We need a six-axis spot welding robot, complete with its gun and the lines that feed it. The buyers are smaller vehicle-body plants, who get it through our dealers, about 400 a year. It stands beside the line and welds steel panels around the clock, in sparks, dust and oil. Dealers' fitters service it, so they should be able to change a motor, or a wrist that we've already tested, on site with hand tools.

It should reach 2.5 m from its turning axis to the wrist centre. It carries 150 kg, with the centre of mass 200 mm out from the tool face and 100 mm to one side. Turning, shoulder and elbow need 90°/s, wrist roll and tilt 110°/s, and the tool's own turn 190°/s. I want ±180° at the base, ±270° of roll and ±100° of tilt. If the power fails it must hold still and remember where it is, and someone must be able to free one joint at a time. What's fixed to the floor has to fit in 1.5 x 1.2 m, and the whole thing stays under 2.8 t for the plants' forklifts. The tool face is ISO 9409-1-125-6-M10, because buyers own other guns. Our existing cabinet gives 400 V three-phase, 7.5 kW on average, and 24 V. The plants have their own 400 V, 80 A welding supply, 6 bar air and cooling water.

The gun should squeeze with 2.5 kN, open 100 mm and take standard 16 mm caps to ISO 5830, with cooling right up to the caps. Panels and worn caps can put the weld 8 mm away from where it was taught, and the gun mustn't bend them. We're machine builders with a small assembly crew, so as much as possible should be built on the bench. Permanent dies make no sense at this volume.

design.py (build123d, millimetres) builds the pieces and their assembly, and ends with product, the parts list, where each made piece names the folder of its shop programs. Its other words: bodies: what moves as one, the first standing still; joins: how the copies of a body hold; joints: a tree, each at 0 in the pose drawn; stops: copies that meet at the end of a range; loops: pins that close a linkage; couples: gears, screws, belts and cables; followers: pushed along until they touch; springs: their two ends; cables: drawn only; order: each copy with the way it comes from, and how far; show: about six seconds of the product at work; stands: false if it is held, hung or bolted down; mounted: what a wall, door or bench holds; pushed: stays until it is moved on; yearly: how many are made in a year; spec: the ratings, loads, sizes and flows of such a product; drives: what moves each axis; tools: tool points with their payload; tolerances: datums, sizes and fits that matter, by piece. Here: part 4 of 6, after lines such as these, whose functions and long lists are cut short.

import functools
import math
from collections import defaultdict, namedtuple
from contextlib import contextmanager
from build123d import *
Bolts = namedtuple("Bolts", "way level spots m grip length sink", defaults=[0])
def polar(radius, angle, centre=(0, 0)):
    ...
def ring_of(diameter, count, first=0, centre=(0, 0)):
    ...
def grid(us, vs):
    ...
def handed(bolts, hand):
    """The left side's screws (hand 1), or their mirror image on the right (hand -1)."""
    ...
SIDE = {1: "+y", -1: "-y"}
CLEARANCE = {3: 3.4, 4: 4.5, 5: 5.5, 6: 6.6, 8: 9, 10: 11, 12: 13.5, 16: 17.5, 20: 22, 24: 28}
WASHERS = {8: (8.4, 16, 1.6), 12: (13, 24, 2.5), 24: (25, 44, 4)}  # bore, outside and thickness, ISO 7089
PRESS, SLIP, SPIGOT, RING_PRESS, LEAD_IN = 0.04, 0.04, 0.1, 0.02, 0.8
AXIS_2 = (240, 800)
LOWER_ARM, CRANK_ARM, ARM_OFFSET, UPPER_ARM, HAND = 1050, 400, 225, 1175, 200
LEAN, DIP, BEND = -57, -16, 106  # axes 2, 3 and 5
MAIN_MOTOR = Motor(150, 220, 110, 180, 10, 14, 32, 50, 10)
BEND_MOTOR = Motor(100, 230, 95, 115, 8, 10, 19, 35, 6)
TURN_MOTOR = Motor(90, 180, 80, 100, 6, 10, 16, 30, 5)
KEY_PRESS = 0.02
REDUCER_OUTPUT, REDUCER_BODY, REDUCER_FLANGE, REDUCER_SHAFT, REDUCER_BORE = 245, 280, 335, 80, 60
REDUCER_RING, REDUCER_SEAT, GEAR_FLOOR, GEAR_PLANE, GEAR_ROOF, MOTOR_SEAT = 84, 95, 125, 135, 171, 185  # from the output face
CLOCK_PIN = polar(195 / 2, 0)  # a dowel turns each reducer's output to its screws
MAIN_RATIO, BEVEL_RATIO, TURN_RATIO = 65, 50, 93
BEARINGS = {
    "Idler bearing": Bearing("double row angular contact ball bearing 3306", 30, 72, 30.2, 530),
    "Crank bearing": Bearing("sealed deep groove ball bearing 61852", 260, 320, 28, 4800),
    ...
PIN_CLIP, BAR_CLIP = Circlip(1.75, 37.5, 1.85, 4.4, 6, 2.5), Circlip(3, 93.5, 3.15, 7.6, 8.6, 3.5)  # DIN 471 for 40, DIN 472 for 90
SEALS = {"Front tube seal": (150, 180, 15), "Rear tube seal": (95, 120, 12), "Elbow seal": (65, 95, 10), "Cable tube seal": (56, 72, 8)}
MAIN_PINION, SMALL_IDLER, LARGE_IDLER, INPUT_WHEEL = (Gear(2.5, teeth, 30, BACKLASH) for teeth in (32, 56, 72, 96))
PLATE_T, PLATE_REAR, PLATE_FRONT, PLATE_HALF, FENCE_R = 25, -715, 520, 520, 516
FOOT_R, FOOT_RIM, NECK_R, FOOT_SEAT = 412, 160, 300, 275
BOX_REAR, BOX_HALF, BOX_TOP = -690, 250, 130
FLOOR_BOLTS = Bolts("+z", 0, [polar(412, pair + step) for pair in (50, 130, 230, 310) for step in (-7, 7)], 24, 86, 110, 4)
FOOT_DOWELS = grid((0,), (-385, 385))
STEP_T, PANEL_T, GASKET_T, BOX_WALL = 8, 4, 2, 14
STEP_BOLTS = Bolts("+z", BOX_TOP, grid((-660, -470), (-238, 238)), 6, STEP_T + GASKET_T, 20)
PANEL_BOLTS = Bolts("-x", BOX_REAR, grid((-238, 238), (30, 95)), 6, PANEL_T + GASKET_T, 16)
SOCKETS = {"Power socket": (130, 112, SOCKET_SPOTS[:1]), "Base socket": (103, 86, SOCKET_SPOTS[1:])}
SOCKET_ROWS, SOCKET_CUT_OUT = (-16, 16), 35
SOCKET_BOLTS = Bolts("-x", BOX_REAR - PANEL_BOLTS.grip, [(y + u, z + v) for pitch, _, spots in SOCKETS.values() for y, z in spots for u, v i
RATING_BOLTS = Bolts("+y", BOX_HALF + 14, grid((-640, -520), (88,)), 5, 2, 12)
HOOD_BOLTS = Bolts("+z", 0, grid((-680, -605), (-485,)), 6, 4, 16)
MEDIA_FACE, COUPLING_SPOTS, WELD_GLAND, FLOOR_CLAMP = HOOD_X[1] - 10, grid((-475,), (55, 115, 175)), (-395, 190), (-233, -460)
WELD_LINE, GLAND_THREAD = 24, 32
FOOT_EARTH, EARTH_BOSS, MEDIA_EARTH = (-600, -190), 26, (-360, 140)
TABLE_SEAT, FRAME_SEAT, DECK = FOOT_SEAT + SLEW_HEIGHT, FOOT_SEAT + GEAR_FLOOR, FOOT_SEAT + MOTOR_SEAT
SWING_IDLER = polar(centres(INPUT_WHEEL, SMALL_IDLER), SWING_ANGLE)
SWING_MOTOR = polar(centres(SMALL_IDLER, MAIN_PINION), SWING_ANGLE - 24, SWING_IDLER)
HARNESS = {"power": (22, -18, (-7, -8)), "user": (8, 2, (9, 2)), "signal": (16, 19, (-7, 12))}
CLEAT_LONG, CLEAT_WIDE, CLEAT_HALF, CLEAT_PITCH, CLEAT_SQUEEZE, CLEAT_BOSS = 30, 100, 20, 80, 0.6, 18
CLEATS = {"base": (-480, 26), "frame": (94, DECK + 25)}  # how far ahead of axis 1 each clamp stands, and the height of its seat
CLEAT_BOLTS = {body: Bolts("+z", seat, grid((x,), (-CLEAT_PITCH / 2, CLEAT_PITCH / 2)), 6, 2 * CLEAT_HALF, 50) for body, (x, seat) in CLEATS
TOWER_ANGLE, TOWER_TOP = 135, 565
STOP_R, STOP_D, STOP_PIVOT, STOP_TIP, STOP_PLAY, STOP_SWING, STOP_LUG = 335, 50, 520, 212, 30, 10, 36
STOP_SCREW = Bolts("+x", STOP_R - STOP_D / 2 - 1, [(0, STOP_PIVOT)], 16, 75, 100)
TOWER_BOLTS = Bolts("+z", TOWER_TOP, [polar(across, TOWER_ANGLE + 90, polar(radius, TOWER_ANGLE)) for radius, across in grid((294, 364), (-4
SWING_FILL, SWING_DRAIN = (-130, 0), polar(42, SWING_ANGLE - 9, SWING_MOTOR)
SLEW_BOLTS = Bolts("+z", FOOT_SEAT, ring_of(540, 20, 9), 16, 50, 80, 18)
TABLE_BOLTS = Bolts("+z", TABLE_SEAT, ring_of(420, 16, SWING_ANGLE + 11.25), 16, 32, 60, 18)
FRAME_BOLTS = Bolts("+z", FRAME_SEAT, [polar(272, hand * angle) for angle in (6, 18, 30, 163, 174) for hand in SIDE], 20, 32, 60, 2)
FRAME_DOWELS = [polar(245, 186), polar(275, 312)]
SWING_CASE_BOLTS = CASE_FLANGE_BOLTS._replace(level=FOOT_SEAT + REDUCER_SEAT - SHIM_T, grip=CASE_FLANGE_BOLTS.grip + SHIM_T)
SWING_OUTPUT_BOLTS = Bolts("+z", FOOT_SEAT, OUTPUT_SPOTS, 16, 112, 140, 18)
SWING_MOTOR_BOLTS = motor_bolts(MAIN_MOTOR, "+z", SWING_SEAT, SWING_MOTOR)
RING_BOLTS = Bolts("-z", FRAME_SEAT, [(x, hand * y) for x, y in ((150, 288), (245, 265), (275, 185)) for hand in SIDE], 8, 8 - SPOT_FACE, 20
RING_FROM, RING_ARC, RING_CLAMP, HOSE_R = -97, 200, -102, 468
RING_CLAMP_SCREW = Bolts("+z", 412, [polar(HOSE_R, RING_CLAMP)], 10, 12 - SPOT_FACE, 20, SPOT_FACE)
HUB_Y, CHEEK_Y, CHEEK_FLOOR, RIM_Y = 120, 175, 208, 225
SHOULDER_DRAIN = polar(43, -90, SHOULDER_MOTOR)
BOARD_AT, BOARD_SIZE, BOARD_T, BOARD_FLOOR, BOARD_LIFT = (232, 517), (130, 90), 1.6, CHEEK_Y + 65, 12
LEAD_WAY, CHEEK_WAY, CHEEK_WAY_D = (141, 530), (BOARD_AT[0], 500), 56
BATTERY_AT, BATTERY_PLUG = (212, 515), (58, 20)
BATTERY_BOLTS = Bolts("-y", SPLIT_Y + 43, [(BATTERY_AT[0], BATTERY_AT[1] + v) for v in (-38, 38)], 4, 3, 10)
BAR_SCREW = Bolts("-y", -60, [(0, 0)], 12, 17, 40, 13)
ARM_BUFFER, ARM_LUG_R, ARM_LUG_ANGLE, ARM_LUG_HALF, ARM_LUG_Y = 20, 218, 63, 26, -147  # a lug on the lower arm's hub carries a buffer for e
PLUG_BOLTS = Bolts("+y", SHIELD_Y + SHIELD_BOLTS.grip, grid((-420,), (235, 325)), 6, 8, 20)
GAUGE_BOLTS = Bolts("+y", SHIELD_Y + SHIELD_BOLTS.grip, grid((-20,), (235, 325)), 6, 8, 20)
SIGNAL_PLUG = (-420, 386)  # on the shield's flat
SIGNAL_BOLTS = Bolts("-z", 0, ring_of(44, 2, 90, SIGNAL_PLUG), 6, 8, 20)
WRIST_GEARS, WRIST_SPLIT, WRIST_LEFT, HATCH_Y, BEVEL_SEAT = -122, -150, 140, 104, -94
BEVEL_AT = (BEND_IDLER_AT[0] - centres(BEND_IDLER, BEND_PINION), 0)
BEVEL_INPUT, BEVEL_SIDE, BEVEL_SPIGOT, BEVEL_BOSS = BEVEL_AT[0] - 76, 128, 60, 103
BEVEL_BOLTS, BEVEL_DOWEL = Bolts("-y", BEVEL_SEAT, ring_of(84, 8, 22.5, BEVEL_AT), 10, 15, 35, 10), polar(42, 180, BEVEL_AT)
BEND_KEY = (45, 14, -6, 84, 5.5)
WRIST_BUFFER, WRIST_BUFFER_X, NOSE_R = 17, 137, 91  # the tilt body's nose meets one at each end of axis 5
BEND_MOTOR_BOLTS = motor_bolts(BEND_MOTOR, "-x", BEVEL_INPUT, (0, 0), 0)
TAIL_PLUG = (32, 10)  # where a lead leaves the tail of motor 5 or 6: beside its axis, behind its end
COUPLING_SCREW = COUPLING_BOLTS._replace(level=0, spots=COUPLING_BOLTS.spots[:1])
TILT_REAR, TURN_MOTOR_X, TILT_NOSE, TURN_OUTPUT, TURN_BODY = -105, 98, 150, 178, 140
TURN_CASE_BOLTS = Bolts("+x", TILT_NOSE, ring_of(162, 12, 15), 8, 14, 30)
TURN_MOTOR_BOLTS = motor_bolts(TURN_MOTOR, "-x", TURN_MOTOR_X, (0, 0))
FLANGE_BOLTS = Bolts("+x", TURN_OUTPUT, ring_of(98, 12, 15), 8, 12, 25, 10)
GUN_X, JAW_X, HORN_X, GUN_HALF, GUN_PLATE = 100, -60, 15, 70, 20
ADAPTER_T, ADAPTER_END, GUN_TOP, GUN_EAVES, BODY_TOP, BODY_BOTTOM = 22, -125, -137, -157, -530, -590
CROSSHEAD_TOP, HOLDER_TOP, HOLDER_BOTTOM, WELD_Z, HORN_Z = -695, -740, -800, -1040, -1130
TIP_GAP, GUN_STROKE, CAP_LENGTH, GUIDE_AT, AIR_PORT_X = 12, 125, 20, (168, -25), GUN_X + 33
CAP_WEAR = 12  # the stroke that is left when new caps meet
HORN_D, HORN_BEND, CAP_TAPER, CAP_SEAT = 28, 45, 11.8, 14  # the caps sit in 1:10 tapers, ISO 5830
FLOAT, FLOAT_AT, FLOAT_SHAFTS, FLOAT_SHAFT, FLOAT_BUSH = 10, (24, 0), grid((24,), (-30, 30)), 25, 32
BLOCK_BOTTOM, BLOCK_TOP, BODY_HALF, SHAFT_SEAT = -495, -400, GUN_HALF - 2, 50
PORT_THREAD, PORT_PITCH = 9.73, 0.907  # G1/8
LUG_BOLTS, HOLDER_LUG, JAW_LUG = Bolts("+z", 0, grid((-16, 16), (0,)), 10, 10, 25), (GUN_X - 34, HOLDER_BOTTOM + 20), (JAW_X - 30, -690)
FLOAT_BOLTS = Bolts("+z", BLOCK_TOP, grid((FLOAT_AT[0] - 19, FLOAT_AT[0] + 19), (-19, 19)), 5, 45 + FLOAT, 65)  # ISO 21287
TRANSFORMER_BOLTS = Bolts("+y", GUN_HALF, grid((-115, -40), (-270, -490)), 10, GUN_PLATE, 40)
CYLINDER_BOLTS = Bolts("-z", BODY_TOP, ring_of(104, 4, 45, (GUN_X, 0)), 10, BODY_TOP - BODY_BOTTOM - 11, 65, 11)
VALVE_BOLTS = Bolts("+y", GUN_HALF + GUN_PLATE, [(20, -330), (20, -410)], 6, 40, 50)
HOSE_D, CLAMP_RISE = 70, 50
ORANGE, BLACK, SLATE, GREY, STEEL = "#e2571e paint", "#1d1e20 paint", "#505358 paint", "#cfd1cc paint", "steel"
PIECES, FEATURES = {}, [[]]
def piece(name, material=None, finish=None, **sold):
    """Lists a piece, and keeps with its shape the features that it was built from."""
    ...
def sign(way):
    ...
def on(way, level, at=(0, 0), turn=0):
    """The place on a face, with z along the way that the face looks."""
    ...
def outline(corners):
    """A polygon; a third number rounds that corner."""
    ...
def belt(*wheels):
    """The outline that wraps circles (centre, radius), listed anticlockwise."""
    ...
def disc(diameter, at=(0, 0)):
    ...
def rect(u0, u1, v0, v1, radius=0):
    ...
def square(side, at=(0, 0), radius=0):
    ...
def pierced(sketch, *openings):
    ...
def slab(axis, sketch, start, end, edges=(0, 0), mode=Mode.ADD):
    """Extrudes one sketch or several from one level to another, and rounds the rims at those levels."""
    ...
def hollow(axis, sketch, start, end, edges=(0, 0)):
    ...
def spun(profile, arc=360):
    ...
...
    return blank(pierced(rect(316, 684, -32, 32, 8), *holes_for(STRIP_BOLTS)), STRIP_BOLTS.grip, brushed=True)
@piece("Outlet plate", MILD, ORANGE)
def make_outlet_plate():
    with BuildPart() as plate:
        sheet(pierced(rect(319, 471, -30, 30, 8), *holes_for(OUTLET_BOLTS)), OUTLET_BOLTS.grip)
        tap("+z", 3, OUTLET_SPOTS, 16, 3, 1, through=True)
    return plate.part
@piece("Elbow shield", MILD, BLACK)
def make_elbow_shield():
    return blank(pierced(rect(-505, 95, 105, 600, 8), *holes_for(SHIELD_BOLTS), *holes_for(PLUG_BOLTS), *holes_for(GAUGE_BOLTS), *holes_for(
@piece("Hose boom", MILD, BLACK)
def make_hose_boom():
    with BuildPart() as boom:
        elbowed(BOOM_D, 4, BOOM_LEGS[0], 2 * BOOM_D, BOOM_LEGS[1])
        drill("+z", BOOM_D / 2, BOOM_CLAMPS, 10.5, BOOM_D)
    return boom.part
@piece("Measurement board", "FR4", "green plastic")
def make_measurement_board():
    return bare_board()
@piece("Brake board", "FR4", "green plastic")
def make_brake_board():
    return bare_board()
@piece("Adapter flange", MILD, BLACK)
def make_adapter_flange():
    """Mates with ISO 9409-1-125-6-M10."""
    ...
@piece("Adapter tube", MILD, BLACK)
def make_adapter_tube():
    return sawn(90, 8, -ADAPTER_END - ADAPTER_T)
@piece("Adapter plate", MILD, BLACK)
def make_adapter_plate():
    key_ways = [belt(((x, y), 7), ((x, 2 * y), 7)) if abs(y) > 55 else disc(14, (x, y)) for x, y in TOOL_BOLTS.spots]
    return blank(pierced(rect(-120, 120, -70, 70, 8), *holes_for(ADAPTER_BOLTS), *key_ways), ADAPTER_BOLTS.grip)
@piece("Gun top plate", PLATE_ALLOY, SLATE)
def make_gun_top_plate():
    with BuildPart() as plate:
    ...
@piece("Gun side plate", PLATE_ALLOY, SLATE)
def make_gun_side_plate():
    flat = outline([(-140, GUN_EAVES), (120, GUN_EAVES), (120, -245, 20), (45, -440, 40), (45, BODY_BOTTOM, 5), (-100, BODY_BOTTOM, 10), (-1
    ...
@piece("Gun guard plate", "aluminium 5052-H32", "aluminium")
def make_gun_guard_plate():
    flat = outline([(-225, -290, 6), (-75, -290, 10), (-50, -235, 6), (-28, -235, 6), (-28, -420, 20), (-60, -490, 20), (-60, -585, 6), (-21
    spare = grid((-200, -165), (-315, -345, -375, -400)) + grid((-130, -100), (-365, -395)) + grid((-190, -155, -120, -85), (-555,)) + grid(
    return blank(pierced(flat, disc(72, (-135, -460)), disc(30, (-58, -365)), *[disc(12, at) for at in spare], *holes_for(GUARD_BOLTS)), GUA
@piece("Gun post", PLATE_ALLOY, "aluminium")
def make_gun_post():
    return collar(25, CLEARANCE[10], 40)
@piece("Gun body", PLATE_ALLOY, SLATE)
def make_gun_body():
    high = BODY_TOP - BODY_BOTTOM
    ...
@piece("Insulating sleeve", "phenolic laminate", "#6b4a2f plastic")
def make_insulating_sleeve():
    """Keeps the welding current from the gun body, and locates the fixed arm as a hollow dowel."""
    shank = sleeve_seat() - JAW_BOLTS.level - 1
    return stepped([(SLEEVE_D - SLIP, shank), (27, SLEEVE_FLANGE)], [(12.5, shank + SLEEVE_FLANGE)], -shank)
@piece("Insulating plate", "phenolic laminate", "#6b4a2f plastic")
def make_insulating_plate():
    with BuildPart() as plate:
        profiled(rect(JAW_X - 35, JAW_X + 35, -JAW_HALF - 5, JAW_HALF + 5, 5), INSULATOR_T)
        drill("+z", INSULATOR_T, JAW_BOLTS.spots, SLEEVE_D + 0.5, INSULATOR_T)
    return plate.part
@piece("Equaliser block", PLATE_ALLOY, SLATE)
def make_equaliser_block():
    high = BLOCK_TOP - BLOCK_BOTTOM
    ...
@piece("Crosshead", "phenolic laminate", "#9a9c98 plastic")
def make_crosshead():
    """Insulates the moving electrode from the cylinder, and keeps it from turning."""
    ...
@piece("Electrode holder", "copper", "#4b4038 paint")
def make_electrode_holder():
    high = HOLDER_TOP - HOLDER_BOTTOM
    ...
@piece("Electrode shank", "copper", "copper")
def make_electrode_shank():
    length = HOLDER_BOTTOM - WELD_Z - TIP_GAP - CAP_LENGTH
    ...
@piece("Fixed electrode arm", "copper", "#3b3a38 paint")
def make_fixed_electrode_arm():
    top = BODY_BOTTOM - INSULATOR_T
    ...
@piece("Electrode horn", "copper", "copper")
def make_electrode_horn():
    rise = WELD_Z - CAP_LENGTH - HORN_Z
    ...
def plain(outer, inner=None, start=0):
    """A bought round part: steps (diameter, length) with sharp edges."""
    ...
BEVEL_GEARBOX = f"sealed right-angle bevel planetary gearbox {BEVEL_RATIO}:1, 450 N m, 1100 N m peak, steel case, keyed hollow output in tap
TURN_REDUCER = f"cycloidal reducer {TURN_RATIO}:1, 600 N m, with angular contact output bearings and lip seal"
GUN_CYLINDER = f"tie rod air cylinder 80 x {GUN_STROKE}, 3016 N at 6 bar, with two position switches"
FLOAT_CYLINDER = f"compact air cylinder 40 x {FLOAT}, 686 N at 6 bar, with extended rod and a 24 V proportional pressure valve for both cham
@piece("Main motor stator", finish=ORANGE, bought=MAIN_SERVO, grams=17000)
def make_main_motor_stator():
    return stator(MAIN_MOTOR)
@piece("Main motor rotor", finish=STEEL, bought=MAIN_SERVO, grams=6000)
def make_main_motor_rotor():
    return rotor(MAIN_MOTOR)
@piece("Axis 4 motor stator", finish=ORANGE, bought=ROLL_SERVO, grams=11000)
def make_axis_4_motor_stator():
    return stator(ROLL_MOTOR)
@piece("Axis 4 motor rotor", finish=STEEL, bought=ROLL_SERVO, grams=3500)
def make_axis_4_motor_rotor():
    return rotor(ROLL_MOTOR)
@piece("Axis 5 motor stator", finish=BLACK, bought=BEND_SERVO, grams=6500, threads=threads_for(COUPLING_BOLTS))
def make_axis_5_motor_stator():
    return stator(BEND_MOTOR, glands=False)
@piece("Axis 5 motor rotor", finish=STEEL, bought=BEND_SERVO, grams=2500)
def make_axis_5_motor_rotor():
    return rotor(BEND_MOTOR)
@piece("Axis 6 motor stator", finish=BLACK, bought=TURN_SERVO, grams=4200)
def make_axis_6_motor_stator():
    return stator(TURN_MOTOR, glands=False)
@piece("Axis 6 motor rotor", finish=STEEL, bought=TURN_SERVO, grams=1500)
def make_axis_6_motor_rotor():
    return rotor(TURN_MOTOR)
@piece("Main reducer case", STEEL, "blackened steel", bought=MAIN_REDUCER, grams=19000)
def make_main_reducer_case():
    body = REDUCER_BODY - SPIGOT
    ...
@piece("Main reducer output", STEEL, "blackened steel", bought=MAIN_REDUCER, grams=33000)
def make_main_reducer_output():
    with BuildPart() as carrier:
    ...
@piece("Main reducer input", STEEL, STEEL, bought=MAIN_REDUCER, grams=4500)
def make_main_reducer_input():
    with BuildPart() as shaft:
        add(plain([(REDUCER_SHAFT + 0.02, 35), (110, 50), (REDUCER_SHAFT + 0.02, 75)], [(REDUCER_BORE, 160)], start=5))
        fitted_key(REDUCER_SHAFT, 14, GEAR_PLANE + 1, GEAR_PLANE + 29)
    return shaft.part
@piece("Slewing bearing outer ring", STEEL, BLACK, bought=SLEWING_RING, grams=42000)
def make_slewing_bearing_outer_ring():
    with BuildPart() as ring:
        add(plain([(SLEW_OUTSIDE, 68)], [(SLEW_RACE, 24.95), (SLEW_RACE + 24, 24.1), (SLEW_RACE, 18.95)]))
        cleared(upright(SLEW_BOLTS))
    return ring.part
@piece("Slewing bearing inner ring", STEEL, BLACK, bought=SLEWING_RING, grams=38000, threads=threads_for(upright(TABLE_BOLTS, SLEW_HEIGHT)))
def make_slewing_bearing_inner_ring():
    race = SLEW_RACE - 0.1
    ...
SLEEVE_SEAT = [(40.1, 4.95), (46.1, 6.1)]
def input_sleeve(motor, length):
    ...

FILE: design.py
@piece("Bevel gearbox case", STEEL, "blackened steel", bought=BEVEL_GEARBOX, grams=10620, threads=threads_for(BEVEL_BOLTS) + threads_for(BEND_MOTOR_BOLTS))
def make_bevel_gearbox_case():
    with BuildPart() as case:
        slab("y", square(BEVEL_SIDE, BEVEL_AT, 16), BEVEL_SEAT + 6, 55)
        slab("y", disc(BEVEL_BOSS, BEVEL_AT), BEVEL_SEAT, 0)
        slab("y", disc(BEVEL_SPIGOT - SLIP / 2, BEVEL_AT), BEVEL_SEAT - 10, 0)
        slab("x", disc(131), BEVEL_INPUT, BEVEL_INPUT + 22)
        add(on("+y", BEVEL_SEAT - 10, BEVEL_AT) * plain([(54.4, 13.95), (60.1, 26), (90.1, 40.1), (60.1, 70), (54.4, 10)]), mode=Mode.SUBTRACT)  # the hollow output is open at both ends
        add(on("+x", BEVEL_INPUT) * plain([(BEND_MOTOR.pilot, 11), *SLEEVE_SEAT, (40.1, 53)]), mode=Mode.SUBTRACT)
        tapped(BEVEL_BOLTS)
        tapped(BEND_MOTOR_BOLTS)
        drill("-y", BEVEL_SEAT, [BEVEL_DOWEL], 10, 14)
    return case.part


@piece("Bevel gearbox output", STEEL, STEEL, bought=BEVEL_GEARBOX, grams=3000)
def make_bevel_gearbox_output():
    with BuildPart() as shaft:
        add(plain([(60, 69), (90, 40), (60, 26)], [(BEND_KEY[0], 135)]))
        keyway(*BEND_KEY[:2], 135)
    return shaft.part


@piece("Bevel gearbox input", STEEL, STEEL, bought=BEVEL_GEARBOX, grams=280)
def make_bevel_gearbox_input():
    return input_sleeve(BEND_MOTOR, 33)


@piece("Axis 6 reducer case", STEEL, ORANGE, bought=TURN_REDUCER, grams=4500, threads=threads_for(TURN_MOTOR_BOLTS._replace(way="-z")))
def make_axis_6_reducer_case():
    with BuildPart() as case:
        add(plain([(TURN_BODY - SLIP, 52), (180, 14), (TURN_BODY, 6)], [(TURN_MOTOR.pilot, 11), *SLEEVE_SEAT, (40.1, 4.9), (128.1, 25.1), (120.1, 19.95)], start=TURN_MOTOR_X))
        cleared(upright(TURN_CASE_BOLTS, TILT_NOSE))
        tapped(TURN_MOTOR_BOLTS._replace(way="-z"))
    return case.part


@piece("Axis 6 reducer output", STEEL, STEEL, bought=TURN_REDUCER, grams=4000, threads=threads_for(upright(FLANGE_BOLTS, TURN_OUTPUT)))
def make_axis_6_reducer_output():
    with BuildPart() as carrier:
        add(plain([(128, 25), (120, 28)], [(40.1, 35), (0, 18)], start=TURN_OUTPUT - 53))
        tapped(upright(FLANGE_BOLTS, TURN_OUTPUT))
    return carrier.part


@piece("Axis 6 reducer input", STEEL, STEEL, bought=TURN_REDUCER, grams=400)
def make_axis_6_reducer_input():
    return input_sleeve(TURN_MOTOR, 49)


CYLINDER_END, GUN_PISTON = -450, 55


@piece("Gun cylinder", finish="#74777b paint", bought=GUN_CYLINDER, grams=4800, threads=threads_for(CYLINDER_BOLTS))
def make_gun_cylinder():
    at, top = (GUN_X, 0), CYLINDER_END + GUN_STROKE + GUN_PISTON
    with BuildPart() as barrel:
        slab("z", square(96, at, 8), BODY_TOP, BODY_TOP + 22)
        slab("z", disc(66, at), BODY_TOP, CYLINDER_END)
        slab("z", disc(92, at), CYLINDER_END, top)
        for z in (CYLINDER_END - 26, top):
            slab("z", square(96, at, 10), z, z + 26)
        slab("z", [disc(10, rod) for rod in ring_of(112, 4, 45, at)], CYLINDER_END - 34, top + 36)
        for z in (CYLINDER_END - 13, top + 13):  # elbow fittings
            slab("y", outline(ring_of(24, 6, 0, (AIR_PORT_X, z))), 42, 58)
            slab("y", disc(20, (AIR_PORT_X, z)), 45, 82, (0, 3))
            slab("x", disc(18, (70, z)), AIR_PORT_X, AIR_PORT_X + 24)
        hollow("z", disc(80, at), CYLINDER_END, top)
        hollow("z", disc(36.1, at), BODY_TOP, CYLINDER_END)
        tapped(CYLINDER_BOLTS)
    return barrel.part


@piece("Gun piston rod", finish="chrome", bought=GUN_CYLINDER, grams=2600, threads=threads("+z", CROSSHEAD_TOP, MIDDLE, 20, 40, 1.5, male=True))
def make_gun_piston_rod():
    return plain([(20, 40), (36, CYLINDER_END + TIP_GAP + CAP_WEAR - CROSSHEAD_TOP), (79.9, GUN_PISTON)], start=CROSSHEAD_TOP - 40)


@piece("Equaliser cylinder", finish="aluminium", bought=FLOAT_CYLINDER, grams=560)
def make_equaliser_cylinder():
    top = BLOCK_TOP + FLOAT_BOLTS.grip
    with BuildPart() as barrel:
        slab("z", square(54.5, FLOAT_AT, 5), BLOCK_TOP, top)
        slab("z", Pos(*FLOAT_AT) * rect(-13, 13, 25, 58, 3), BLOCK_TOP + 4, top - 4)
        hollow("z", disc(40, FLOAT_AT), BLOCK_TOP + 16, top - 16)
        hollow("z", disc(12.2, FLOAT_AT), BLOCK_TOP, BLOCK_TOP + 16)
        cleared(FLOAT_BOLTS)
    return barrel.part


@piece("Equaliser piston rod", finish="chrome", bought=FLOAT_CYLINDER, grams=180, threads=threads("+z", BODY_TOP, MIDDLE, 10, 19, 1.25, male=True))
def make_equaliser_piston_rod():
    return plain([(10, 19), (12, BLOCK_TOP + 16 - BODY_TOP), (39.9, FLOAT_BOLTS.grip - 32 - FLOAT)], start=BODY_TOP - 19)


@piece("Equaliser shaft", "hardened shaft steel", "chrome", bought=f"ground shaft {FLOAT_SHAFT} h6 x 168")
def make_equaliser_shaft():
    return stepped([(FLOAT_SHAFT, 168)])


@piece("Equaliser bush", "sintered bronze", "bronze", bought=f"sintered bronze bush {FLOAT_SHAFT} x {FLOAT_BUSH} x 25", grams=52)
def make_equaliser_bush():
    return collar(FLOAT_BUSH + PRESS, FLOAT_SHAFT + 1.5 * SLIP, 25)


@piece("Gun guide rod", "hardened shaft steel", "chrome", bought="ground shaft 16 h6 x 175, with an end threaded M12 x 24", threads=threads("+z", 0, MIDDLE, 12, 24, male=True))
def make_gun_guide_rod():
    return stepped([(12, 24), (16, 175)], start=-24)


@piece("Gun guide bush", "sintered bronze", "bronze", bought="sintered bronze bush 16 x 22 x 25", grams=30)
def make_gun_guide_bush():
    return collar(22 + PRESS, 16 + SLIP, 25)


@piece("Water fitting", "brass", "nickel", bought="push-in fitting G1/8, 8 mm tube, straight, 10 bar, with its sealing ring", grams=17, threads=threads("+z", 0, MIDDLE, PORT_THREAD, 6, PORT_PITCH, male=True))
def make_water_fitting():
    with BuildPart() as fitting:
        add(plain([(PORT_THREAD, 6), (13.8, 18.5), (12, 2.5)], [(6, 8.5), (8.2, 18.5)], start=-6))
        slab("z", pierced(outline(ring_of(16.2, 6)), disc(10)), 0, 5)
    return fitting.part


@piece("Shunt lug", "copper", "copper", bought="pressed two-hole end of a braided copper shunt, 500 mm2", grams=450)
def make_shunt_lug():
    with BuildPart() as lug:
        slab("z", rect(-28, 28, -14, 54, 6), 0, LUG_BOLTS.grip)
        slab("z", disc(34, (0, 34)), 0, 30, (0, 2))
        cleared(LUG_BOLTS)
    return lug.part


@piece("Electrode cap", "copper", "copper", bought="male electrode cap 16 x 20 with 1:10 taper shank, ISO 5830, CuCrZr")
def make_electrode_cap():
    neck, shank = (CAP_TAPER + PRESS) / 2, CAP_SEAT - 2
    return spun([(0, 8), (4, 6), (4, -shank), (neck - shank / 20, -shank), (neck + 0.1, 2), (8, 2), (8, CAP_LENGTH, 5), (0, CAP_LENGTH)])


@piece("Welding transformer", finish="#d9cf9f paint", bought="water-cooled welding transformer 400 V 31 kVA with thermostat", grams=34000, threads=[t for hand in SIDE for t in threads_for(handed(TRANSFORMER_BOLTS, hand))])
def make_welding_transformer():
    with BuildPart() as unit:
        slab("y", rect(-215, -5, BODY_TOP + FLOAT + 4, -245, 12), -GUN_HALF, GUN_HALF)
        slab("z", rect(-212, -145, -55, 55, 8), -250, -185, (0, 4))
        slab("z", [rect(-190, -125, y - 18, y + 18, 3) for y in (-35, 35)], -560, -510)
        for hand in SIDE:
            tapped(handed(TRANSFORMER_BOLTS, hand))
    return unit.part


@piece("Gun valve", finish="black plastic", bought="5/2 solenoid air valve G1/2, 24 V 3 W, with silencers", grams=900)
def make_gun_valve():
    seat = VALVE_BOLTS.level
    with BuildPart() as valve:
        slab("y", rect(-10, 48, -425, -315, 4), seat, seat + VALVE_BOLTS.grip)
        slab("z", disc(26, (20, seat + 26)), -475, -420, (3, 0))
        slab("x", [disc(30, (seat + 20, z)) for z in (-350, -390)], 45, 85, (0, 3))
        cleared(VALVE_BOLTS)
    return valve.part


@piece("Hose clamp", "aluminium", "aluminium", bought=f"hinged conduit clamp NW{HOSE_D}, M10 foot", grams=260, threads=threads("-z", 0, MIDDLE, 10, 13))
def make_hose_clamp():
    with BuildPart() as clamp:
        add(on("+x", -20, (0, CLAMP_RISE)) * plain([(92, 8), (84, 24), (92, 8)], [(HOSE_D + 2, 40)]))
        slab("z", square(30, radius=4), 0, 13.6)
        slab("z", rect(-10, 10, -9, 9, 2), CLAMP_RISE + 38, CLAMP_RISE + 56)
        drill("-z", 0, MIDDLE, 10, 13)
    return clamp.part


@piece("Harness clamp", "aluminium", "aluminium", bought="half of a split three-line cable clamp with ribbed rubber lining, for cables of {}, {} and {} mm".format(*[d for d, *_ in HARNESS.values()]), grams=110)
def make_harness_clamp():
    """Two like halves are screwed shut, and their lining squeezes each cable"""
    with BuildPart() as half:
        slab("z", rect(-CLEAT_LONG / 2, CLEAT_LONG / 2, -CLEAT_WIDE / 2, CLEAT_WIDE / 2, 4), 0, CLEAT_HALF)
        hollow("x", [disc(d - CLEAT_SQUEEZE, (y, 0)) for d, y, _ in HARNESS.values()], -CLEAT_LONG / 2, CLEAT_LONG / 2)
        drill("+z", CLEAT_HALF, grid((0,), (-CLEAT_PITCH / 2, CLEAT_PITCH / 2)), CLEARANCE[6], CLEAT_HALF)
    return half.part


def bulkhead(name):
    pitch, cut_out, _ = SOCKETS[name]
    flange, hood = pitch / 2 + 5, pitch / 2 - 5
    with BuildPart() as socket:
        slab("z", rect(-flange, flange, -21.5, 21.5, 4), 0, SOCKET_BOLTS.grip)
        slab("z", rect(-hood, hood, -21.5, 21.5, 6), 0, 29)
        slab("z", rect(1 - cut_out / 2, cut_out / 2 - 1, -17, 17, 4), -22, 0)
        hollow("z", rect(4 - hood, hood - 4, -17.5, 17.5, 4), 15, 29)
        drill("+z", SOCKET_BOLTS.grip, grid((-pitch / 2, pitch / 2), SOCKET_ROWS), CLEARANCE[4], SOCKET_BOLTS.grip)
    return socket.part


@piece("Power socket", finish="#8f9396 paint", bought="heavy-duty keyed connector, size 24B, sealed bulkhead housing with six modules: 9 poles 690 V 40 A, 12 poles 500 V 16 A, 12 poles 250 V 10 A, and earth", grams=520)
def make_power_socket():
    return bulkhead("Power socket")


@piece("Base socket", finish="#8f9396 paint", bought="heavy-duty keyed connector, size 16B, sealed bulkhead housing with insert, 16 poles 500 V 16 A and earth", grams=350)
def make_base_socket():
    return bulkhead("Base socket")


@piece("Media coupling", "brass", "brass", bought="bulkhead quick coupling M20x1.5", grams=180, threads=threads("+z", 0, MIDDLE, 20, 20, 1.5, male=True))
def make_media_coupling():
    return plain([(20, 20), (34, 12), (26, 14), (30, 20)], [(12, 66)], start=-20)


@piece("Weld cable gland", "brass", "nickel", bought=f"brass cable gland M{GLAND_THREAD} x 1.5, cable 18 to 25 mm, IP68", grams=110, threads=threads("+z", 0, MIDDLE, GLAND_THREAD, 8, 1.5, male=True))
def make_weld_cable_gland():
    with BuildPart() as gland:
        add(plain([(GLAND_THREAD, 35)], [(WELD_LINE, 35)], start=-8))
        for start, end in ((0, 6.5), (11, 22)):
            slab("z", pierced(outline(ring_of(41.6, 6)), disc(WELD_LINE + 3)), start, end)
    return gland.part


@piece("Earth stud", "brass", "brass", bought="earth stud M6 with ring terminal, toothed lock washer and nut", grams=15, threads=threads("+z", 0, MIDDLE, 6, 9, male=True))
def make_earth_stud():
    return plain([(6, 9), (14, 3), (11, 9), (6, 3)], start=-9)


@piece("Arm outlet socket", finish="nickel", bought="keyed circular panel socket M16x1 with cap", grams=30, threads=threads("+z", 0, MIDDLE, 16, 10, 1, male=True))
def make_arm_outlet_socket():
    return plain([(16, 10), (24, 4), (20, 14)], start=-10)


@piece("Lead coupling", finish="nickel", bought="keyed circular cable coupling M17, plug and socket, 630 V 14 A, in a screw-on clip", grams=70)
def make_lead_coupling():
    with BuildPart() as coupling:
        slab("z", rect(14, 42, -7, 7, 3), 0, COUPLING_SCREW.grip)
        slab("y", disc(18, (36, TAIL_PLUG[1])), -22, 22, (2, 2))
        cleared(COUPLING_SCREW)
    return coupling.part


@piece("Brake release button", finish="black plastic", bought="sealed momentary push button M12x1, 24 V 3 A", grams=10, threads=threads("+z", 0, MIDDLE, 12, 18, 1, male=True))
def make_brake_release_button():
    return plain([(12, 18), (20, 3), (13, 3)], start=-18)


@piece("Backup battery", finish="black plastic", bought="primary lithium battery pack 7.2 V 8.5 Ah, two C cells in a flanged case, with protection by PTC fuse and diode, lead and keyed plug", grams=140)
def make_backup_battery():
    seat = BATTERY_BOLTS.level
    with BuildPart() as pack:
        slab("y", Pos(*BATTERY_AT) * rect(-8, 8, -44, 44, 4), seat, seat - BATTERY_BOLTS.grip)
        slab("y", Pos(*BATTERY_AT) * rect(-28, 28, -29, 29, 5), seat, seat - 29, (0, 4))
        cleared(BATTERY_BOLTS)
    return pack.part


@piece("Oil plug", STEEL, "blackened steel", bought="screw plug DIN908 M20x1.5 with its sealing ring", threads=threads("+z", 0, MIDDLE, 20, 14, 1.5, male=True))
def make_oil_plug():
    with BuildPart() as plug:
        add(plain([(20, 14), (25, 4)], start=-14))
        hollow("z", outline(ring_of(11.5, 6)), -4, 4)
    return plug.part


@piece("Taper plug", STEEL, "blackened steel", bought="taper screw plug DIN906 M16x1.5", threads=threads("+z", 0, MIDDLE, 16, 10, 1.5, male=True))
def make_taper_plug():
    with BuildPart() as plug:
        add(plain([(16, 10)], start=-10))
        hollow("z", outline(ring_of(9.2, 6)), -5, 0)
    return plug.part


@piece("Sealing cap", "rubber NBR", "black rubber", bought=f"gearbox end cap {REDUCER_BORE} x 8, NBR on steel")
def make_sealing_cap():
    return plain([(REDUCER_BORE + 0.3, 8)], [(0, 2), (REDUCER_BORE - 4, 6)])


@piece("Grease shield", STEEL, "zinc steel", bought="Nilos ring for bearing 33113")
def make_grease_shield():
    return plain([(84, 0.4), (109, 0.6)], [(65, 1)])


@piece("Weld power plug", finish="#55585c plastic", bought="primary welding connector pair, 600 V 135 A, on its bracket", grams=1800)
def make_weld_power_plug():
    x, seat = PLUG_BOLTS.spots[0][0], PLUG_BOLTS.level
    with BuildPart() as plug:
        slab("y", rect(x - 14, x + 14, 222, 338, 4), seat, seat + PLUG_BOLTS.grip)
        slab("y", rect(x - 5, x + 5, 246, 314), seat, seat + 76)
        add(on("+x", x - 110, (seat + 42, 280)) * plain([(46, 30), (54, 130), (60, 60), (40, 15), (50, 35)]))
        slab("y", disc(44, (x + 80, 280)), seat + 42, seat + 78, (0, 3))
        cleared(PLUG_BOLTS)
    return plug.part


@piece("Signal plug", finish="#55585c plastic", bought="circular connector pair, 12 poles, 250 V 7 A, on its bracket", grams=260)
def make_signal_plug():
    x, y = SIGNAL_PLUG
    with BuildPart() as plug:
        slab("z", Pos(x, y) * rect(-14, 14, -30, 30, 4), 0, -SIGNAL_BOLTS.grip)
        slab("z", Pos(x, y) * rect(-3, 3, -16, 16), 0, -42)
        add(on("+x", x - 55, (y, -25)) * plain([(20, 18), (26, 47), (30, 20), (25, 22), (20, 13)]))
        cleared(SIGNAL_BOLTS)
    return plug.part


@piece("Air regulator", finish="aluminium", bought="air regulator G1/2 with gauge and pressure switch", grams=600)
def make_air_regulator():
    x, seat = GAUGE_BOLTS.spots[0][0], GAUGE_BOLTS.level
    with BuildPart() as unit:
        slab("y", rect(x - 14, x + 14, 222, 338, 4), seat, seat + GAUGE_BOLTS.grip)
        slab("y", square(54, (x, 280), 6), seat, seat + 45)
        slab("y", disc(50, (x, 280)), seat, seat + 68, (0, 3))
        cleared(GAUGE_BOLTS)
    return unit.part


@piece("Crank buffer", "rubber", "black rubber", bought="rubber stop buffer 40 x 15, M8 stud", grams=45, threads=threads("+z", 0, MIDDLE, 8, 20, male=True))
def make_crank_buffer():
    return spun([(0, -20), (4, -20), (4, 0), (20, 0), (19, 15, 4), (0, 15)])


@piece("Arm buffer", "rubber", "black rubber", bought=f"hard rubber stop buffer 40 x {ARM_BUFFER}, 90 Shore A, M10 stud", grams=65, threads=threads("+z", 0, MIDDLE, 10, 16, male=True))
def make_arm_buffer():
    return spun([(0, -16), (5, -16), (5, 0), (20, 0), (19, ARM_BUFFER, 4), (0, ARM_BUFFER)])


@piece("Wrist buffer", "rubber", "black rubber", bought=f"hard rubber stop buffer 25 x {WRIST_BUFFER}, 90 Shore A, M6 stud", grams=20, threads=threads("+z", 0, MIDDLE, 6, 12, male=True))
def make_wrist_buffer():
    return spun([(0, -12), (3, -12), (3, 0), (12.5, 0), (12, WRIST_BUFFER, 3), (0, WRIST_BUFFER)])


@piece("Floor bolt", finish="blackened steel", bought="ISO4017 M24x110")
def make_floor_bolt():
    with BuildPart() as bolt:
        add(plain([(24, FLOOR_BOLTS.length)], start=-FLOOR_BOLTS.length))
        slab("z", outline(ring_of(41.6, 6)), 0, 15)
    return bolt.part


@piece("Wrist stud", finish="blackened steel", bought="ROD M16x62")
def make_wrist_stud():
    return plain([(16, 62)], start=-62)


@piece("Wrist nut", finish="blackened steel", bought="ISO4032 M16")
def make_wrist_nut():
    with BuildPart() as nut:
        slab("z", pierced(outline(ring_of(27.7, 6)), disc(16)), 0, 14.8)
    return nut.part


@piece("Lock nut", finish="zinc steel", bought="ISO7040 M6")
def make_lock_nut():
    with BuildPart() as nut:
        slab("z", pierced(outline(ring_of(11.5, 6)), disc(6)), 0, 5.2)
        add(plain([(9.4, 7)], [(6, 7)]))
    return nut.part


@piece("Dowel", bought="ISO2338 10x24")
def make_dowel():
    return stepped([(10, 24)])


@piece("Large dowel", bought="ISO2338 16x40")
def make_large_dowel():
    return stepped([(16, 40)])


@piece("Drag pin", "hardened steel, 60 HRC", "ground steel", bought="hardened dowel pin 16 m6 x 40, steel, ISO 8734", grams=63)
def make_drag_pin():
    return stepped([(16 + RING_PRESS, 40)])  # it drags the stop ring of axis 4


def diamond(diameter, length):
    with BuildPart() as pin:
        turned([(diameter + PRESS, length / 2 - 0.5), (diameter - 2 * SLIP, length / 2 + 0.5)])
        hollow("z", pierced(disc(diameter + 2), outline([(diameter * u, diameter * v) for u, v in ((0.38, 0), (0, 0.66), (-0.38, 0), (0, -0.66))])), length / 2 - 0.5, length)
    return pin.part


@piece("Diamond pin", STEEL, STEEL, bought="diamond locating pin 10 x 24")
def make_diamond_pin():
    return diamond(10, 24)


@piece("Large diamond pin", STEEL, STEEL, bought="diamond locating pin 16 x 40")
def make_large_diamond_pin():
    return diamond(16, 40)


def washer(m):
    bore_d, outside, thickness = WASHERS[m]
    return plain([(outside, thickness)], [(bore_d, thickness)])


@piece("Washer", bought="ISO7089 M8")
def make_washer():
    return washer(8)


@piece("Arm washer", bought="ISO7089 M12")
def make_arm_washer():
    return washer(12)


@piece("Floor washer", bought="ISO7089 M24")
def make_floor_washer():
    return washer(24)


def circlip(clip, out):
    """As it sits in its groove; out is 1 on a shaft and -1 in a bore. It thins toward its two lugs."""
    edges = disc(clip.groove + out * 1.6 * clip.width, (-out * 0.2 * clip.width, 0)), disc(clip.groove)
    reach = clip.groove / 2 + out * 0.55 * clip.lug
    eyes = [polar(reach, hand * math.degrees(math.asin(clip.lug / reach))) for hand in SIDE]
    with BuildPart() as ring:
        slab("z", pierced(*edges[::out]), 0, clip.thickness)
        hollow("z", outline([(0, 0)] + [(2 * x, 2 * y) for x, y in eyes]), 0, clip.thickness)
        slab("z", [disc(0.9 * clip.lug, at) for at in eyes], 0, clip.thickness)
        drill("+z", clip.thickness, eyes, clip.eye, clip.thickness)
    return ring.part


@piece("Balancer circlip", "spring steel", "blackened steel", bought="shaft circlip DIN 471 40 x 1.75, groove 37.5 x 1.85", grams=6, flexible=True)
def make_balancer_circlip():
    return circlip(PIN_CLIP, 1)


@piece("Bar circlip", "spring steel", "blackened steel", bought="bore circlip DIN 472 90 x 3, groove 93.5 x 3.15", grams=33, flexible=True)
def make_bar_circlip():
    return circlip(BAR_CLIP, -1)


@piece("Lead grommet", "rubber NBR", "black rubber", bought="split cable grommet for two 10 mm cables")
def make_lead_grommet():
    with BuildPart() as grommet:
        slab("x", pierced(rect(-15, 15, 0, 14.3), *[disc(10, (y, 7)) for y in (-6.5, 6.5)]), -9, 9)
        slab("z", [square(8, (0, hand * 17)) & rect(-4, 4, -19, 19) for hand in SIDE], 0, 14.3)
    return grommet.part


@piece("Cheek grommet", "rubber NBR", "black rubber", bought=f"open cable grommet for a {CHEEK_WAY_D} mm hole")
def make_cheek_grommet():
    return plain([(CHEEK_WAY_D + 0.4, 22), (CHEEK_WAY_D + 10, 3)], [(CHEEK_WAY_D - 6, 25)], start=-22)


@piece("Elbow lock nut", STEEL, "blackened steel", bought="shaft nut KM12 M60x2", threads=threads("+z", 11, MIDDLE, 60, 11, 2))
def make_elbow_lock_nut():
    return plain([(80, 11)], [(60, 11)])  # set with thread lock


@piece("Tube lock nut", STEEL, STEEL, bought="shaft nut KM20 M100x2", threads=threads("+z", 18, MIDDLE, 100, 18, 2))
def make_tube_lock_nut():
    return plain([(130, 18)], [(100, 18)])  # set with thread lock


@functools.cache
def make_screw(m, length):
    head = {4: 7, 5: 8.5, 6: 10, 8: 13, 10: 16, 12: 18, 16: 24, 20: 30}[m]
    with BuildPart() as screw:
        add(plain([(m, length), (head, m)], start=-length))
        hollow("z", outline(ring_of(0.95 * m, 6)), m / 2, m)
    return screw.part


@functools.cache
def make_inner_ring(name):
    """With the rolling elements as a ridge; a separable bearing keeps them in its outer ring, and has one rib here."""
    _, bore_d, outside, width, *_, separable = BEARINGS[name]
    middle = (bore_d + outside) / 2
    if separable:
        return plain([(middle - 4.5, width / 4), (middle - 7, 3 * width / 4)], [(bore_d, width)])
    return plain([(middle - 2, width / 4), (middle + 3, width / 2), (middle - 2, width / 4)], [(bore_d, width)])


@functools.cache
def make_outer_ring(name):
    _, bore_d, outside, width, _, proud, separable = BEARINGS[name]
    middle, land = (bore_d + outside) / 2, width / 4 - proud - 0.03
    if separable:
        return plain([(outside, width)], [(middle + 4, width / 2 - land), (middle - 6.94, 2 * land), (middle + 4, width / 2 - land)])
    return plain([(outside, width - 2 * proud)], [(middle + 1, land), (middle + 3.06, width / 2 + 0.06), (middle + 1, land)], start=proud)


@functools.cache
def make_seal(name):
    shaft, outside, width = SEALS[name]
    return plain([(outside, width)], [(shaft, 2), (outside - 4, width - 2)])


@functools.cache
def make_o_ring(bore_d):
    return Solid.make_torus(bore_d / 2 + 1.5, 1.5)


@functools.cache
def make_key(width, length, height):
    with BuildPart() as part:
        slab("z", belt(*[((0, y), (width + KEY_PRESS) / 2) for y in (width / 2, length - width / 2)]), 0, height)
    return part.part


@functools.cache
def make_board_spacer():
    return plain([(8, BOARD_LIFT)], [(4.3, BOARD_LIFT)])


# ---------------------------------------------------------------- where the links stand
ROBOT = Pos(0, 0, PLATE_T) * Rot(0, 0, -90)
SHOULDER = ROBOT * Pos(AXIS_2[0], 0, AXIS_2[1])
ARM = SHOULDER * Rot(0, LEAN, 0)
CRANK = SHOULDER * Rot(0, DIP, 0)
BAR = CRANK * Pos(-CRANK_ARM, 0, 0) * Rot(0, LEAN - DIP, 0)
ELBOW = ARM * Pos(0, 0, LOWER_ARM) * Rot(0, DIP - LEAN, 0)
TUBE = ELBOW * Pos(0, 0, ARM_OFFSET)
WRIST = TUBE * Pos(UPPER_ARM, 0, 0)
TILT = WRIST * Rot(0, BEND, 0)
GUN = TILT * Pos(HAND, 0, 0) * Rot(0, -90, 0)
OVER = Rot(180, 0, 0)
RAISED = {"axis 2": -LEAN, "axis 3": -DIP}
NAME = {1: "left", -1: "right"}

PLACES, BODIES = defaultdict(list), defaultdict(list)
JOINS, JOINTS, COUPLES, LOOPS, COILS, STOPS, STEPS, MOTORS = [], [], [], [], [], [], [[]], {}


def point(place, x=0, y=0, z=0):
    return [round(v, 4) for v in (place * Pos(x, y, z)).position]


def heading(place, x=0, y=0, z=1):
    return [round(v, 7) for v in (place * Pos(x, y, z)).position - place.position]


def toward(a, b):
    return math.degrees(math.atan2(b[1] - a[1], b[0] - a[0]))


def in_mesh(gear, at, mate, mate_at, mate_turn):
    """The turn that sets a gear's gaps on its mate's teeth."""
    line = toward(mate_at, at)
    return line + 180 + 180 / gear.teeth - (mate_turn - line) * mate.teeth / gear.teeth


def copy(name, body, place, **joined):
    PLACES[name].append(place)
    label = f"{name}-{len(PLACES[name])}"
    BODIES[body].append(label)
    JOINS.extend([label, other, how] for how, other in joined.items())
    return label


def step(labels, way, travel):
    STEPS[-1].append({"put": labels, "from": way, "travel": travel})


def put(name, body, place, travel=80, way=None, **joined):
    """One copy, brought in along its own z unless another way is given."""
    label = copy(name, body, place, **joined)
    step([label], way or heading(place), travel)
    return label


def tucked(name, body, seats, travel, aside):
    middle = sum((seat.position for seat in seats), Vector()) / len(seats)
    for seat in seats:
        STEPS[-1].append({"put": [copy(name, body, seat)], "path": [heading(seat, z=travel), list((seat.position - middle).normalized() * aside)]})


@contextmanager
def bench(name, way=None, travel=300, path=None):
    """What is built aside, and then brought in as one."""
    STEPS.append([])
    yield
    steps = STEPS.pop()
    STEPS[-1] += [{"group": name, "steps": steps}, {"put": [f"@{name}"], **({"path": path} if path else {"from": way, "travel": travel})}]

def screws(body, link, bolts, travel=0, aside=0):
    """aside: how far each screw is first carried in from the side, toward the middle of its circle."""
    name = f"Screw M{bolts.m}x{bolts.length}"
    PIECES[name] = {"bought": f"ISO4762 M{bolts.m}x{bolts.length}", "finish": "blackened steel"}
    seats = [link * on(bolts.way, bolts.level + sign(bolts.way) * bolts.grip, at) for at in bolts.spots]
    travel = travel or bolts.length + bolts.sink + 2
    if aside:
        return tucked(name, body, seats, travel, aside)
    step([copy(name, body, seat) for seat in seats], heading(seats[0]), travel)


def several(name, body, link, way, level, spots, travel=40, **joined):
    labels = [copy(name, body, link * on(way, level, at), **joined) for at in spots]
    step(labels, heading(link * on(way, 0)), travel)
    return labels


def dowels(body, link, way, level, spots, housing, names=("Dowel", "Diamond pin")):
    """A round pin, and a diamond pin that stands across the line between them."""
    first, second = (link * on(way, level, at) for at in spots)
    put(names[0], body, first, 40, press=housing)
    put(names[1], body, second * Rot(0, 0, toward((0, 0), point(second.inverse() * first))), 40, press=housing)


def race(name, ring, body, place, seat):
    size = BEARINGS[name]
    share = {"inner": 0.25, "outer": 0.75}[ring] if size.separable else 0.5
    PIECES[f"{name} {ring} ring"] = {"bought": f"{size.sold_as}, {size.bore} x {size.outside} x {size.width}", "material": "steel", "grams": share * size.grams}
    return copy(f"{name} {ring} ring", body, place, **({"press": seat} if seat else {}))


def bearing(name, place, inner_body, outer_body, shaft=None, housing=None, travel=60, way=None):
    """Both rings; each is pressed on the shaft or into the housing that is named."""
    rings = [race(name, "inner", inner_body, place, shaft), race(name, "outer", outer_body, place, housing)]
    step(rings, way or heading(place), travel)
    return rings[0]


def seal(name, body, place, housing, travel=40):
    PIECES[name] = {"bought": "shaft seal {} x {} x {}, NBR".format(*SEALS[name]), "material": "rubber NBR", "finish": "black rubber"}
    put(name, body, place, travel, press=housing)


def o_ring(body, place, pilot, travel):
    name = f"O-ring {pilot - 5}x3"
    PIECES[name] = {"bought": f"ORING {pilot - 5}x3", "material": "rubber NBR"}
    put(name, body, place, travel, heading(place, z=-1))


def hinge(name, parent, body, place, travel=None, **more):
    JOINTS.append({"name": name, "type": "hinge", "on": parent, "moves": body, "at": point(place), "axis": heading(place), **({"range": travel} if travel else {}), **more})


def couple(follows, drive, ratio, follower, driver, **more):
    COUPLES.append({"follows": follows, "drive": drive, "ratio": ratio, "between": [follower, driver], **more})


def servo(axis, kind, body, seat, key_turn, case_turn=0, sense=1):
    """A motor's two parts and the hinge between them; sense -1 reverses the hinge's axis."""
    turning = f"{axis} rotor"
    MOTORS[axis] = [copy(f"{kind} stator", body, seat(case_turn)), copy(f"{kind} rotor", turning, seat(key_turn))]
    step(MOTORS[axis], heading(seat(0)), 140)
    hinge(turning, body, turning, seat(0) if sense > 0 else seat(0) * OVER)
    return MOTORS[axis][1]


def hose_clamp(body, place, grip):
    put("Hose clamp", body, place, 20)
    screws(body, place, Bolts("-z", 0, MIDDLE, 10, grip, next(n for n in (70, 40, 30, 25, 20, 16) if n <= grip + 12)))


def main_reducer(axis, way, level, at, output_body, sense):
    """Reducer and input gear; gives the gear's copy, sizes, centre, turn and hinge. The case is on the frame; sense is -1 where it is what turns."""
    turn = {"base": 0, "lower arm": -LEAN, "crank": -DIP}[output_body]
    place, clocked, shaft_body = ROBOT * on(way, level, at), ROBOT * on(way, level, at, turn), f"{axis} input"
    parts = [copy("Main reducer case", "frame", place), copy("Main reducer output", output_body, clocked), copy("Main reducer input", shaft_body, clocked)]
    with bench(f"{axis} reducer", heading(place), 220):
        step(parts, heading(place), 10)
        wheel = put("Input gear", shaft_body, clocked * Pos(0, 0, GEAR_PLANE), press=parts[2])  # the shaft's other end stands on an anvil, which reaches it through the output's bore
        o_ring("frame", place * Pos(0, 0, REDUCER_RING), REDUCER_BODY, 100)
        if way != "+z":  # no cable tube runs through it
            put("Sealing cap", shaft_body, place * Pos(0, 0, GEAR_PLANE + 20), 20, press=parts[2])
    hinge(shaft_body, "frame", shaft_body, ROBOT * on("+" + way[1], level + sign(way) * 65, at))
    couple(shaft_body, axis, -sense * MAIN_RATIO, parts[2], parts[1], unit=True)
    return [wheel, INPUT_WHEEL, at, turn, shaft_body]


def main_gears(axis, way, level, first, idlers):
    """The idlers (piece, gear, centre) that follow an input gear; gives the last one's copy, gear, centre, turn and hinge."""
    def place(height, centre, turn=0):
        return ROBOT * on(way, level + sign(way) * height, centre, turn)
    train = [first]
    for name, gear, centre in idlers:
        train.append([name, gear, centre, in_mesh(gear, centre, *train[-1][1:4]), f"{axis} {name.lower()}"])
    for link in train[:0:-1]:
        name, gear, centre, turn, body = link
        seat, aside = place(GEAR_PLANE, centre, turn), list(place(0, train[1][2]).position - place(0, centre).position)
        if way == "+z":  # the cheeks have cast bosses in its place
            put("Idler spacer", "frame", place(GEAR_FLOOR, centre))
        with bench(body, heading(seat), 80, None if link is train[1] else [heading(seat, z=1.5), aside, heading(seat, z=80)]):
            mouth = seat if gear == SMALL_IDLER else seat * Pos(0, 0, BEARINGS["Idler bearing"].width) * OVER  # each lip faces the nearer wall, so no idler can leave its mesh
            link[0] = put(name, body, mouth)
            ring = bearing("Idler bearing", seat, "frame", body, housing=link[0], way=heading(mouth, z=-1))
        with bench(f"{body} pin", heading(seat), 100):
            pin = put("Idler pin", "frame", place(GEAR_FLOOR - 25, centre), press="Turntable-1" if way == "+z" else "Frame-1")
            if gear == SMALL_IDLER:  # its head passes through the case's wall
                o_ring("frame", place(GEAR_ROOF + 7, centre) * OVER, 42, 20)
        JOINS.append([pin, ring, "press"])
        hinge(body, "frame", body, ROBOT * on("+" + way[1], level + sign(way) * (GEAR_PLANE + 15), centre))
    for driver, follower in zip(train, train[1:]):
        couple(follower[4], driver[4], -driver[1].teeth / follower[1].teeth, follower[0], driver[0])
    return train[-1]


def main_motor(axis, bolts, at, mate, case_turn=0):
    seat, turn = lambda angle: ROBOT * on(bolts.way, bolts.level, at, angle), in_mesh(MAIN_PINION, at, *mate[1:4])
    with bench(f"{axis} motor", heading(seat(0)), 80):
        shaft = servo(axis, "Main motor", "frame", seat, turn, case_turn, sign(bolts.way))
        o_ring("frame", seat(0) * Pos(0, 0, -5), MAIN_MOTOR.pilot, 60)
        pinion = put("Main pinion", f"{axis} rotor", seat(turn) * Pos(0, 0, -MAIN_MOTOR.reach), way=heading(seat(0), z=-1), press=shaft)
    screws("frame", ROBOT, bolts)
    couple(f"{axis} rotor", mate[4], -mate[1].teeth / MAIN_PINION.teeth, pinion, mate[0])


# ---------------------------------------------------------------- order of assembly
def build_base():
    plate = put("Base plate", "base", ROBOT * Pos(0, 0, -PLATE_T))
    put("High fence", "base", ROBOT * Rot(0, 0, -80), weld=plate)  # stitch welds
    put("Low fence", "base", ROBOT * Rot(0, 0, -7.5), weld=plate)
    hose_clamp("base", ROBOT * on("+z", 0, FLOOR_CLAMP, -6), 13)
    dowels("base", ROBOT, "+z", -20, FOOT_DOWELS, plate, ("Large dowel", "Large diamond pin"))
    foot = put("Foot", "base", ROBOT, 200)
    several("Floor washer", "base", ROBOT, "+z", washered(FLOOR_BOLTS).grip, FLOOR_BOLTS.spots, 100)
    several("Floor bolt", "base", ROBOT, "+z", FLOOR_BOLTS.grip, FLOOR_BOLTS.spots, 190)
    several("Dowel", "base", ROBOT, "+z", FOOT_SEAT - 12, [CLOCK_PIN], press=foot)
    several("Earth stud", "base", ROBOT, "+z", EARTH_BOSS, [FOOT_EARTH], 120)
    put("Rating plate", "base", ROBOT * on("-y", RATING_BOLTS.level + RATING_BOLTS.grip), way=heading(ROBOT, 0, 1, 0))
    screws("base", ROBOT, RATING_BOLTS)
    put("Panel gasket", "base", ROBOT * on("+x", BOX_REAR - GASKET_T), way=heading(ROBOT, -1, 0, 0))
    put("Socket panel", "base", ROBOT * on("+x", SOCKET_BOLTS.level), way=heading(ROBOT, -1, 0, 0))
    screws("base", ROBOT, PANEL_BOLTS)
    for name, (*_, spots) in SOCKETS.items():
        several(name, "base", ROBOT, "-x", SOCKET_BOLTS.level, spots)
    screws("base", ROBOT, SOCKET_BOLTS)
    with bench("media box", [0, 0, 1]):
        hood = put("Media hood", "base", ROBOT * Rot(0, 0, 180))
        put("Media panel", "base", ROBOT * on("+x", MEDIA_FACE - 6), weld=hood)
        for name, spots in (("Media coupling", COUPLING_SPOTS), ("Weld cable gland", [WELD_GLAND]), ("Earth stud", [MEDIA_EARTH])):
            several(name, "base", ROBOT, "+x", MEDIA_FACE, spots)
    screws("base", ROBOT, HOOD_BOLTS)
    seal("Cable tube seal", "base", ROBOT * Pos(0, 0, FOOT_SEAT - 10), foot)


def build_axis_1():
    seat = ROBOT * Pos(0, 0, FOOT_SEAT)
    hinge("axis 1", "base", "frame", seat * Pos(0, 0, 37), [-180, 180])
    step([copy("Slewing bearing outer ring", "base", seat), copy("Slewing bearing inner ring", "frame", seat)], [0, 0, 1], 50)
    screws("base", ROBOT, SLEW_BOLTS)
    with bench("turntable", [0, 0, 1]):
        table = put("Turntable", "frame", ROBOT)
        several("Taper plug", "frame", ROBOT, "-z", TABLE_SEAT - 4, [SWING_DRAIN])
        dowels("frame", ROBOT, "+z", FRAME_SEAT - 12, FRAME_DOWELS, table)
    screws("frame", ROBOT, TABLE_BOLTS)
    put("Reducer shim", "frame", ROBOT * Pos(0, 0, SWING_CASE_BOLTS.level))
    first = main_reducer("axis 1", "+z", FOOT_SEAT, (0, 0), "base", -1)
    screws("frame", ROBOT, SWING_CASE_BOLTS)
    screws("base", ROBOT, SWING_OUTPUT_BOLTS)
    last = main_gears("axis 1", "+z", FOOT_SEAT, first, [("Small idler gear", SMALL_IDLER, SWING_IDLER)])
    with bench("frame", [0, 0, 1], 220):
        frame = put("Frame", "frame", ROBOT)
        put("Cable tube", "frame", ROBOT * Pos(0, 0, DECK - 204), 220, press=frame)  # the deck lies on a hollow anvil
        for hand in SIDE:
            put("Cheek grommet", "frame", ROBOT * on(SIDE[-hand], hand * CHEEK_Y, CHEEK_WAY), 40, press=frame)
            several("Taper plug", "frame", ROBOT, SIDE[-hand], hand * CHEEK_FLOOR, [SHOULDER_DRAIN])
        several("Taper plug", "frame", ROBOT, "+z", DECK, [SWING_FILL])
        put("Guard ring", "frame", ROBOT, way=[0, 0, -1])
        screws("frame", ROBOT, RING_BOLTS)
        hose_clamp("frame", ROBOT * on("-z", RING_CLAMP_SCREW.level, RING_CLAMP_SCREW.spots[0], RING_CLAMP - 90), RING_CLAMP_SCREW.grip)
    screws("frame", ROBOT, FRAME_BOLTS)
    main_motor("axis 1", SWING_MOTOR_BOLTS, SWING_MOTOR, last, -90)


def build_harness():
    """The harness is laid in with axis 1 at 0, free of twist, and clamped. Then the connector box is shut."""
    for body, (x, seat) in CLEATS.items():
        for turn in (180, 0):
            put("Harness clamp", body, ROBOT * Pos(x, 0, seat + CLEAT_HALF) * Rot(0, turn, 0), 120, [0, 0, 1])
        screws(body, ROBOT, CLEAT_BOLTS[body])
    put("Step gasket", "base", ROBOT * Pos(0, 0, BOX_TOP))
    put("Step plate", "base", ROBOT * Pos(0, 0, BOX_TOP + GASKET_T))
    screws("base", ROBOT, STEP_BOLTS)


def build_stop():
    pivot = ROBOT * TOWER * Pos(STOP_R, 0, STOP_PIVOT)
    pin = put("Stop pin", "stop pin", pivot, 360)
    screws("frame", ROBOT * TOWER, STOP_SCREW)
    put("Tower lid", "frame", ROBOT * Pos(0, 0, TOWER_TOP))
    screws("frame", ROBOT, TOWER_BOLTS)
    hinge("stop pin", "frame", "stop pin", pivot * on("+x", 0), [-STOP_SWING, STOP_SWING], holds_by="load")  # it hangs by its weight, and only the lug moves it
    STOPS.extend({"joint": "stop pin", "at": hand * STOP_SWING, "between": [pin, "Turntable-1"]} for hand in SIDE)


def bar_end(body, fork, at, ring):
    JOINS.append([put("Bar pin", body, BAR * on("+y", 0, at), 160, press=fork), ring, "press"])
    put("Bar sleeve", body, BAR * on("-y", 0, at), 85, press=fork)
    screws(body, BAR, BAR_SCREW._replace(spots=[at]))


def build_bar():
    # The hinges of bar, elbow and balancers have no range of their own, as the closed linkage leads them
    hinge("bar", "crank", "parallel bar", BAR * on("+y", 0))
    with bench("parallel bar", heading(CRANK, -0.7, 0, 1), 220):
        bar = put("Parallel bar", "parallel bar", BAR)
        for body, at in (("crank", (0, 0)), ("elbow housing", (0, LOWER_ARM))):
            bearing("Bar bearing", BAR * on("+y", -14, at), body, "parallel bar", housing=bar)
            put("Bar circlip", "parallel bar", BAR * on("+y", BEARINGS["Bar bearing"].width / 2, at), 30)
    bar_end("crank", "Crank-1", (0, 0), "Bar bearing inner ring-1")
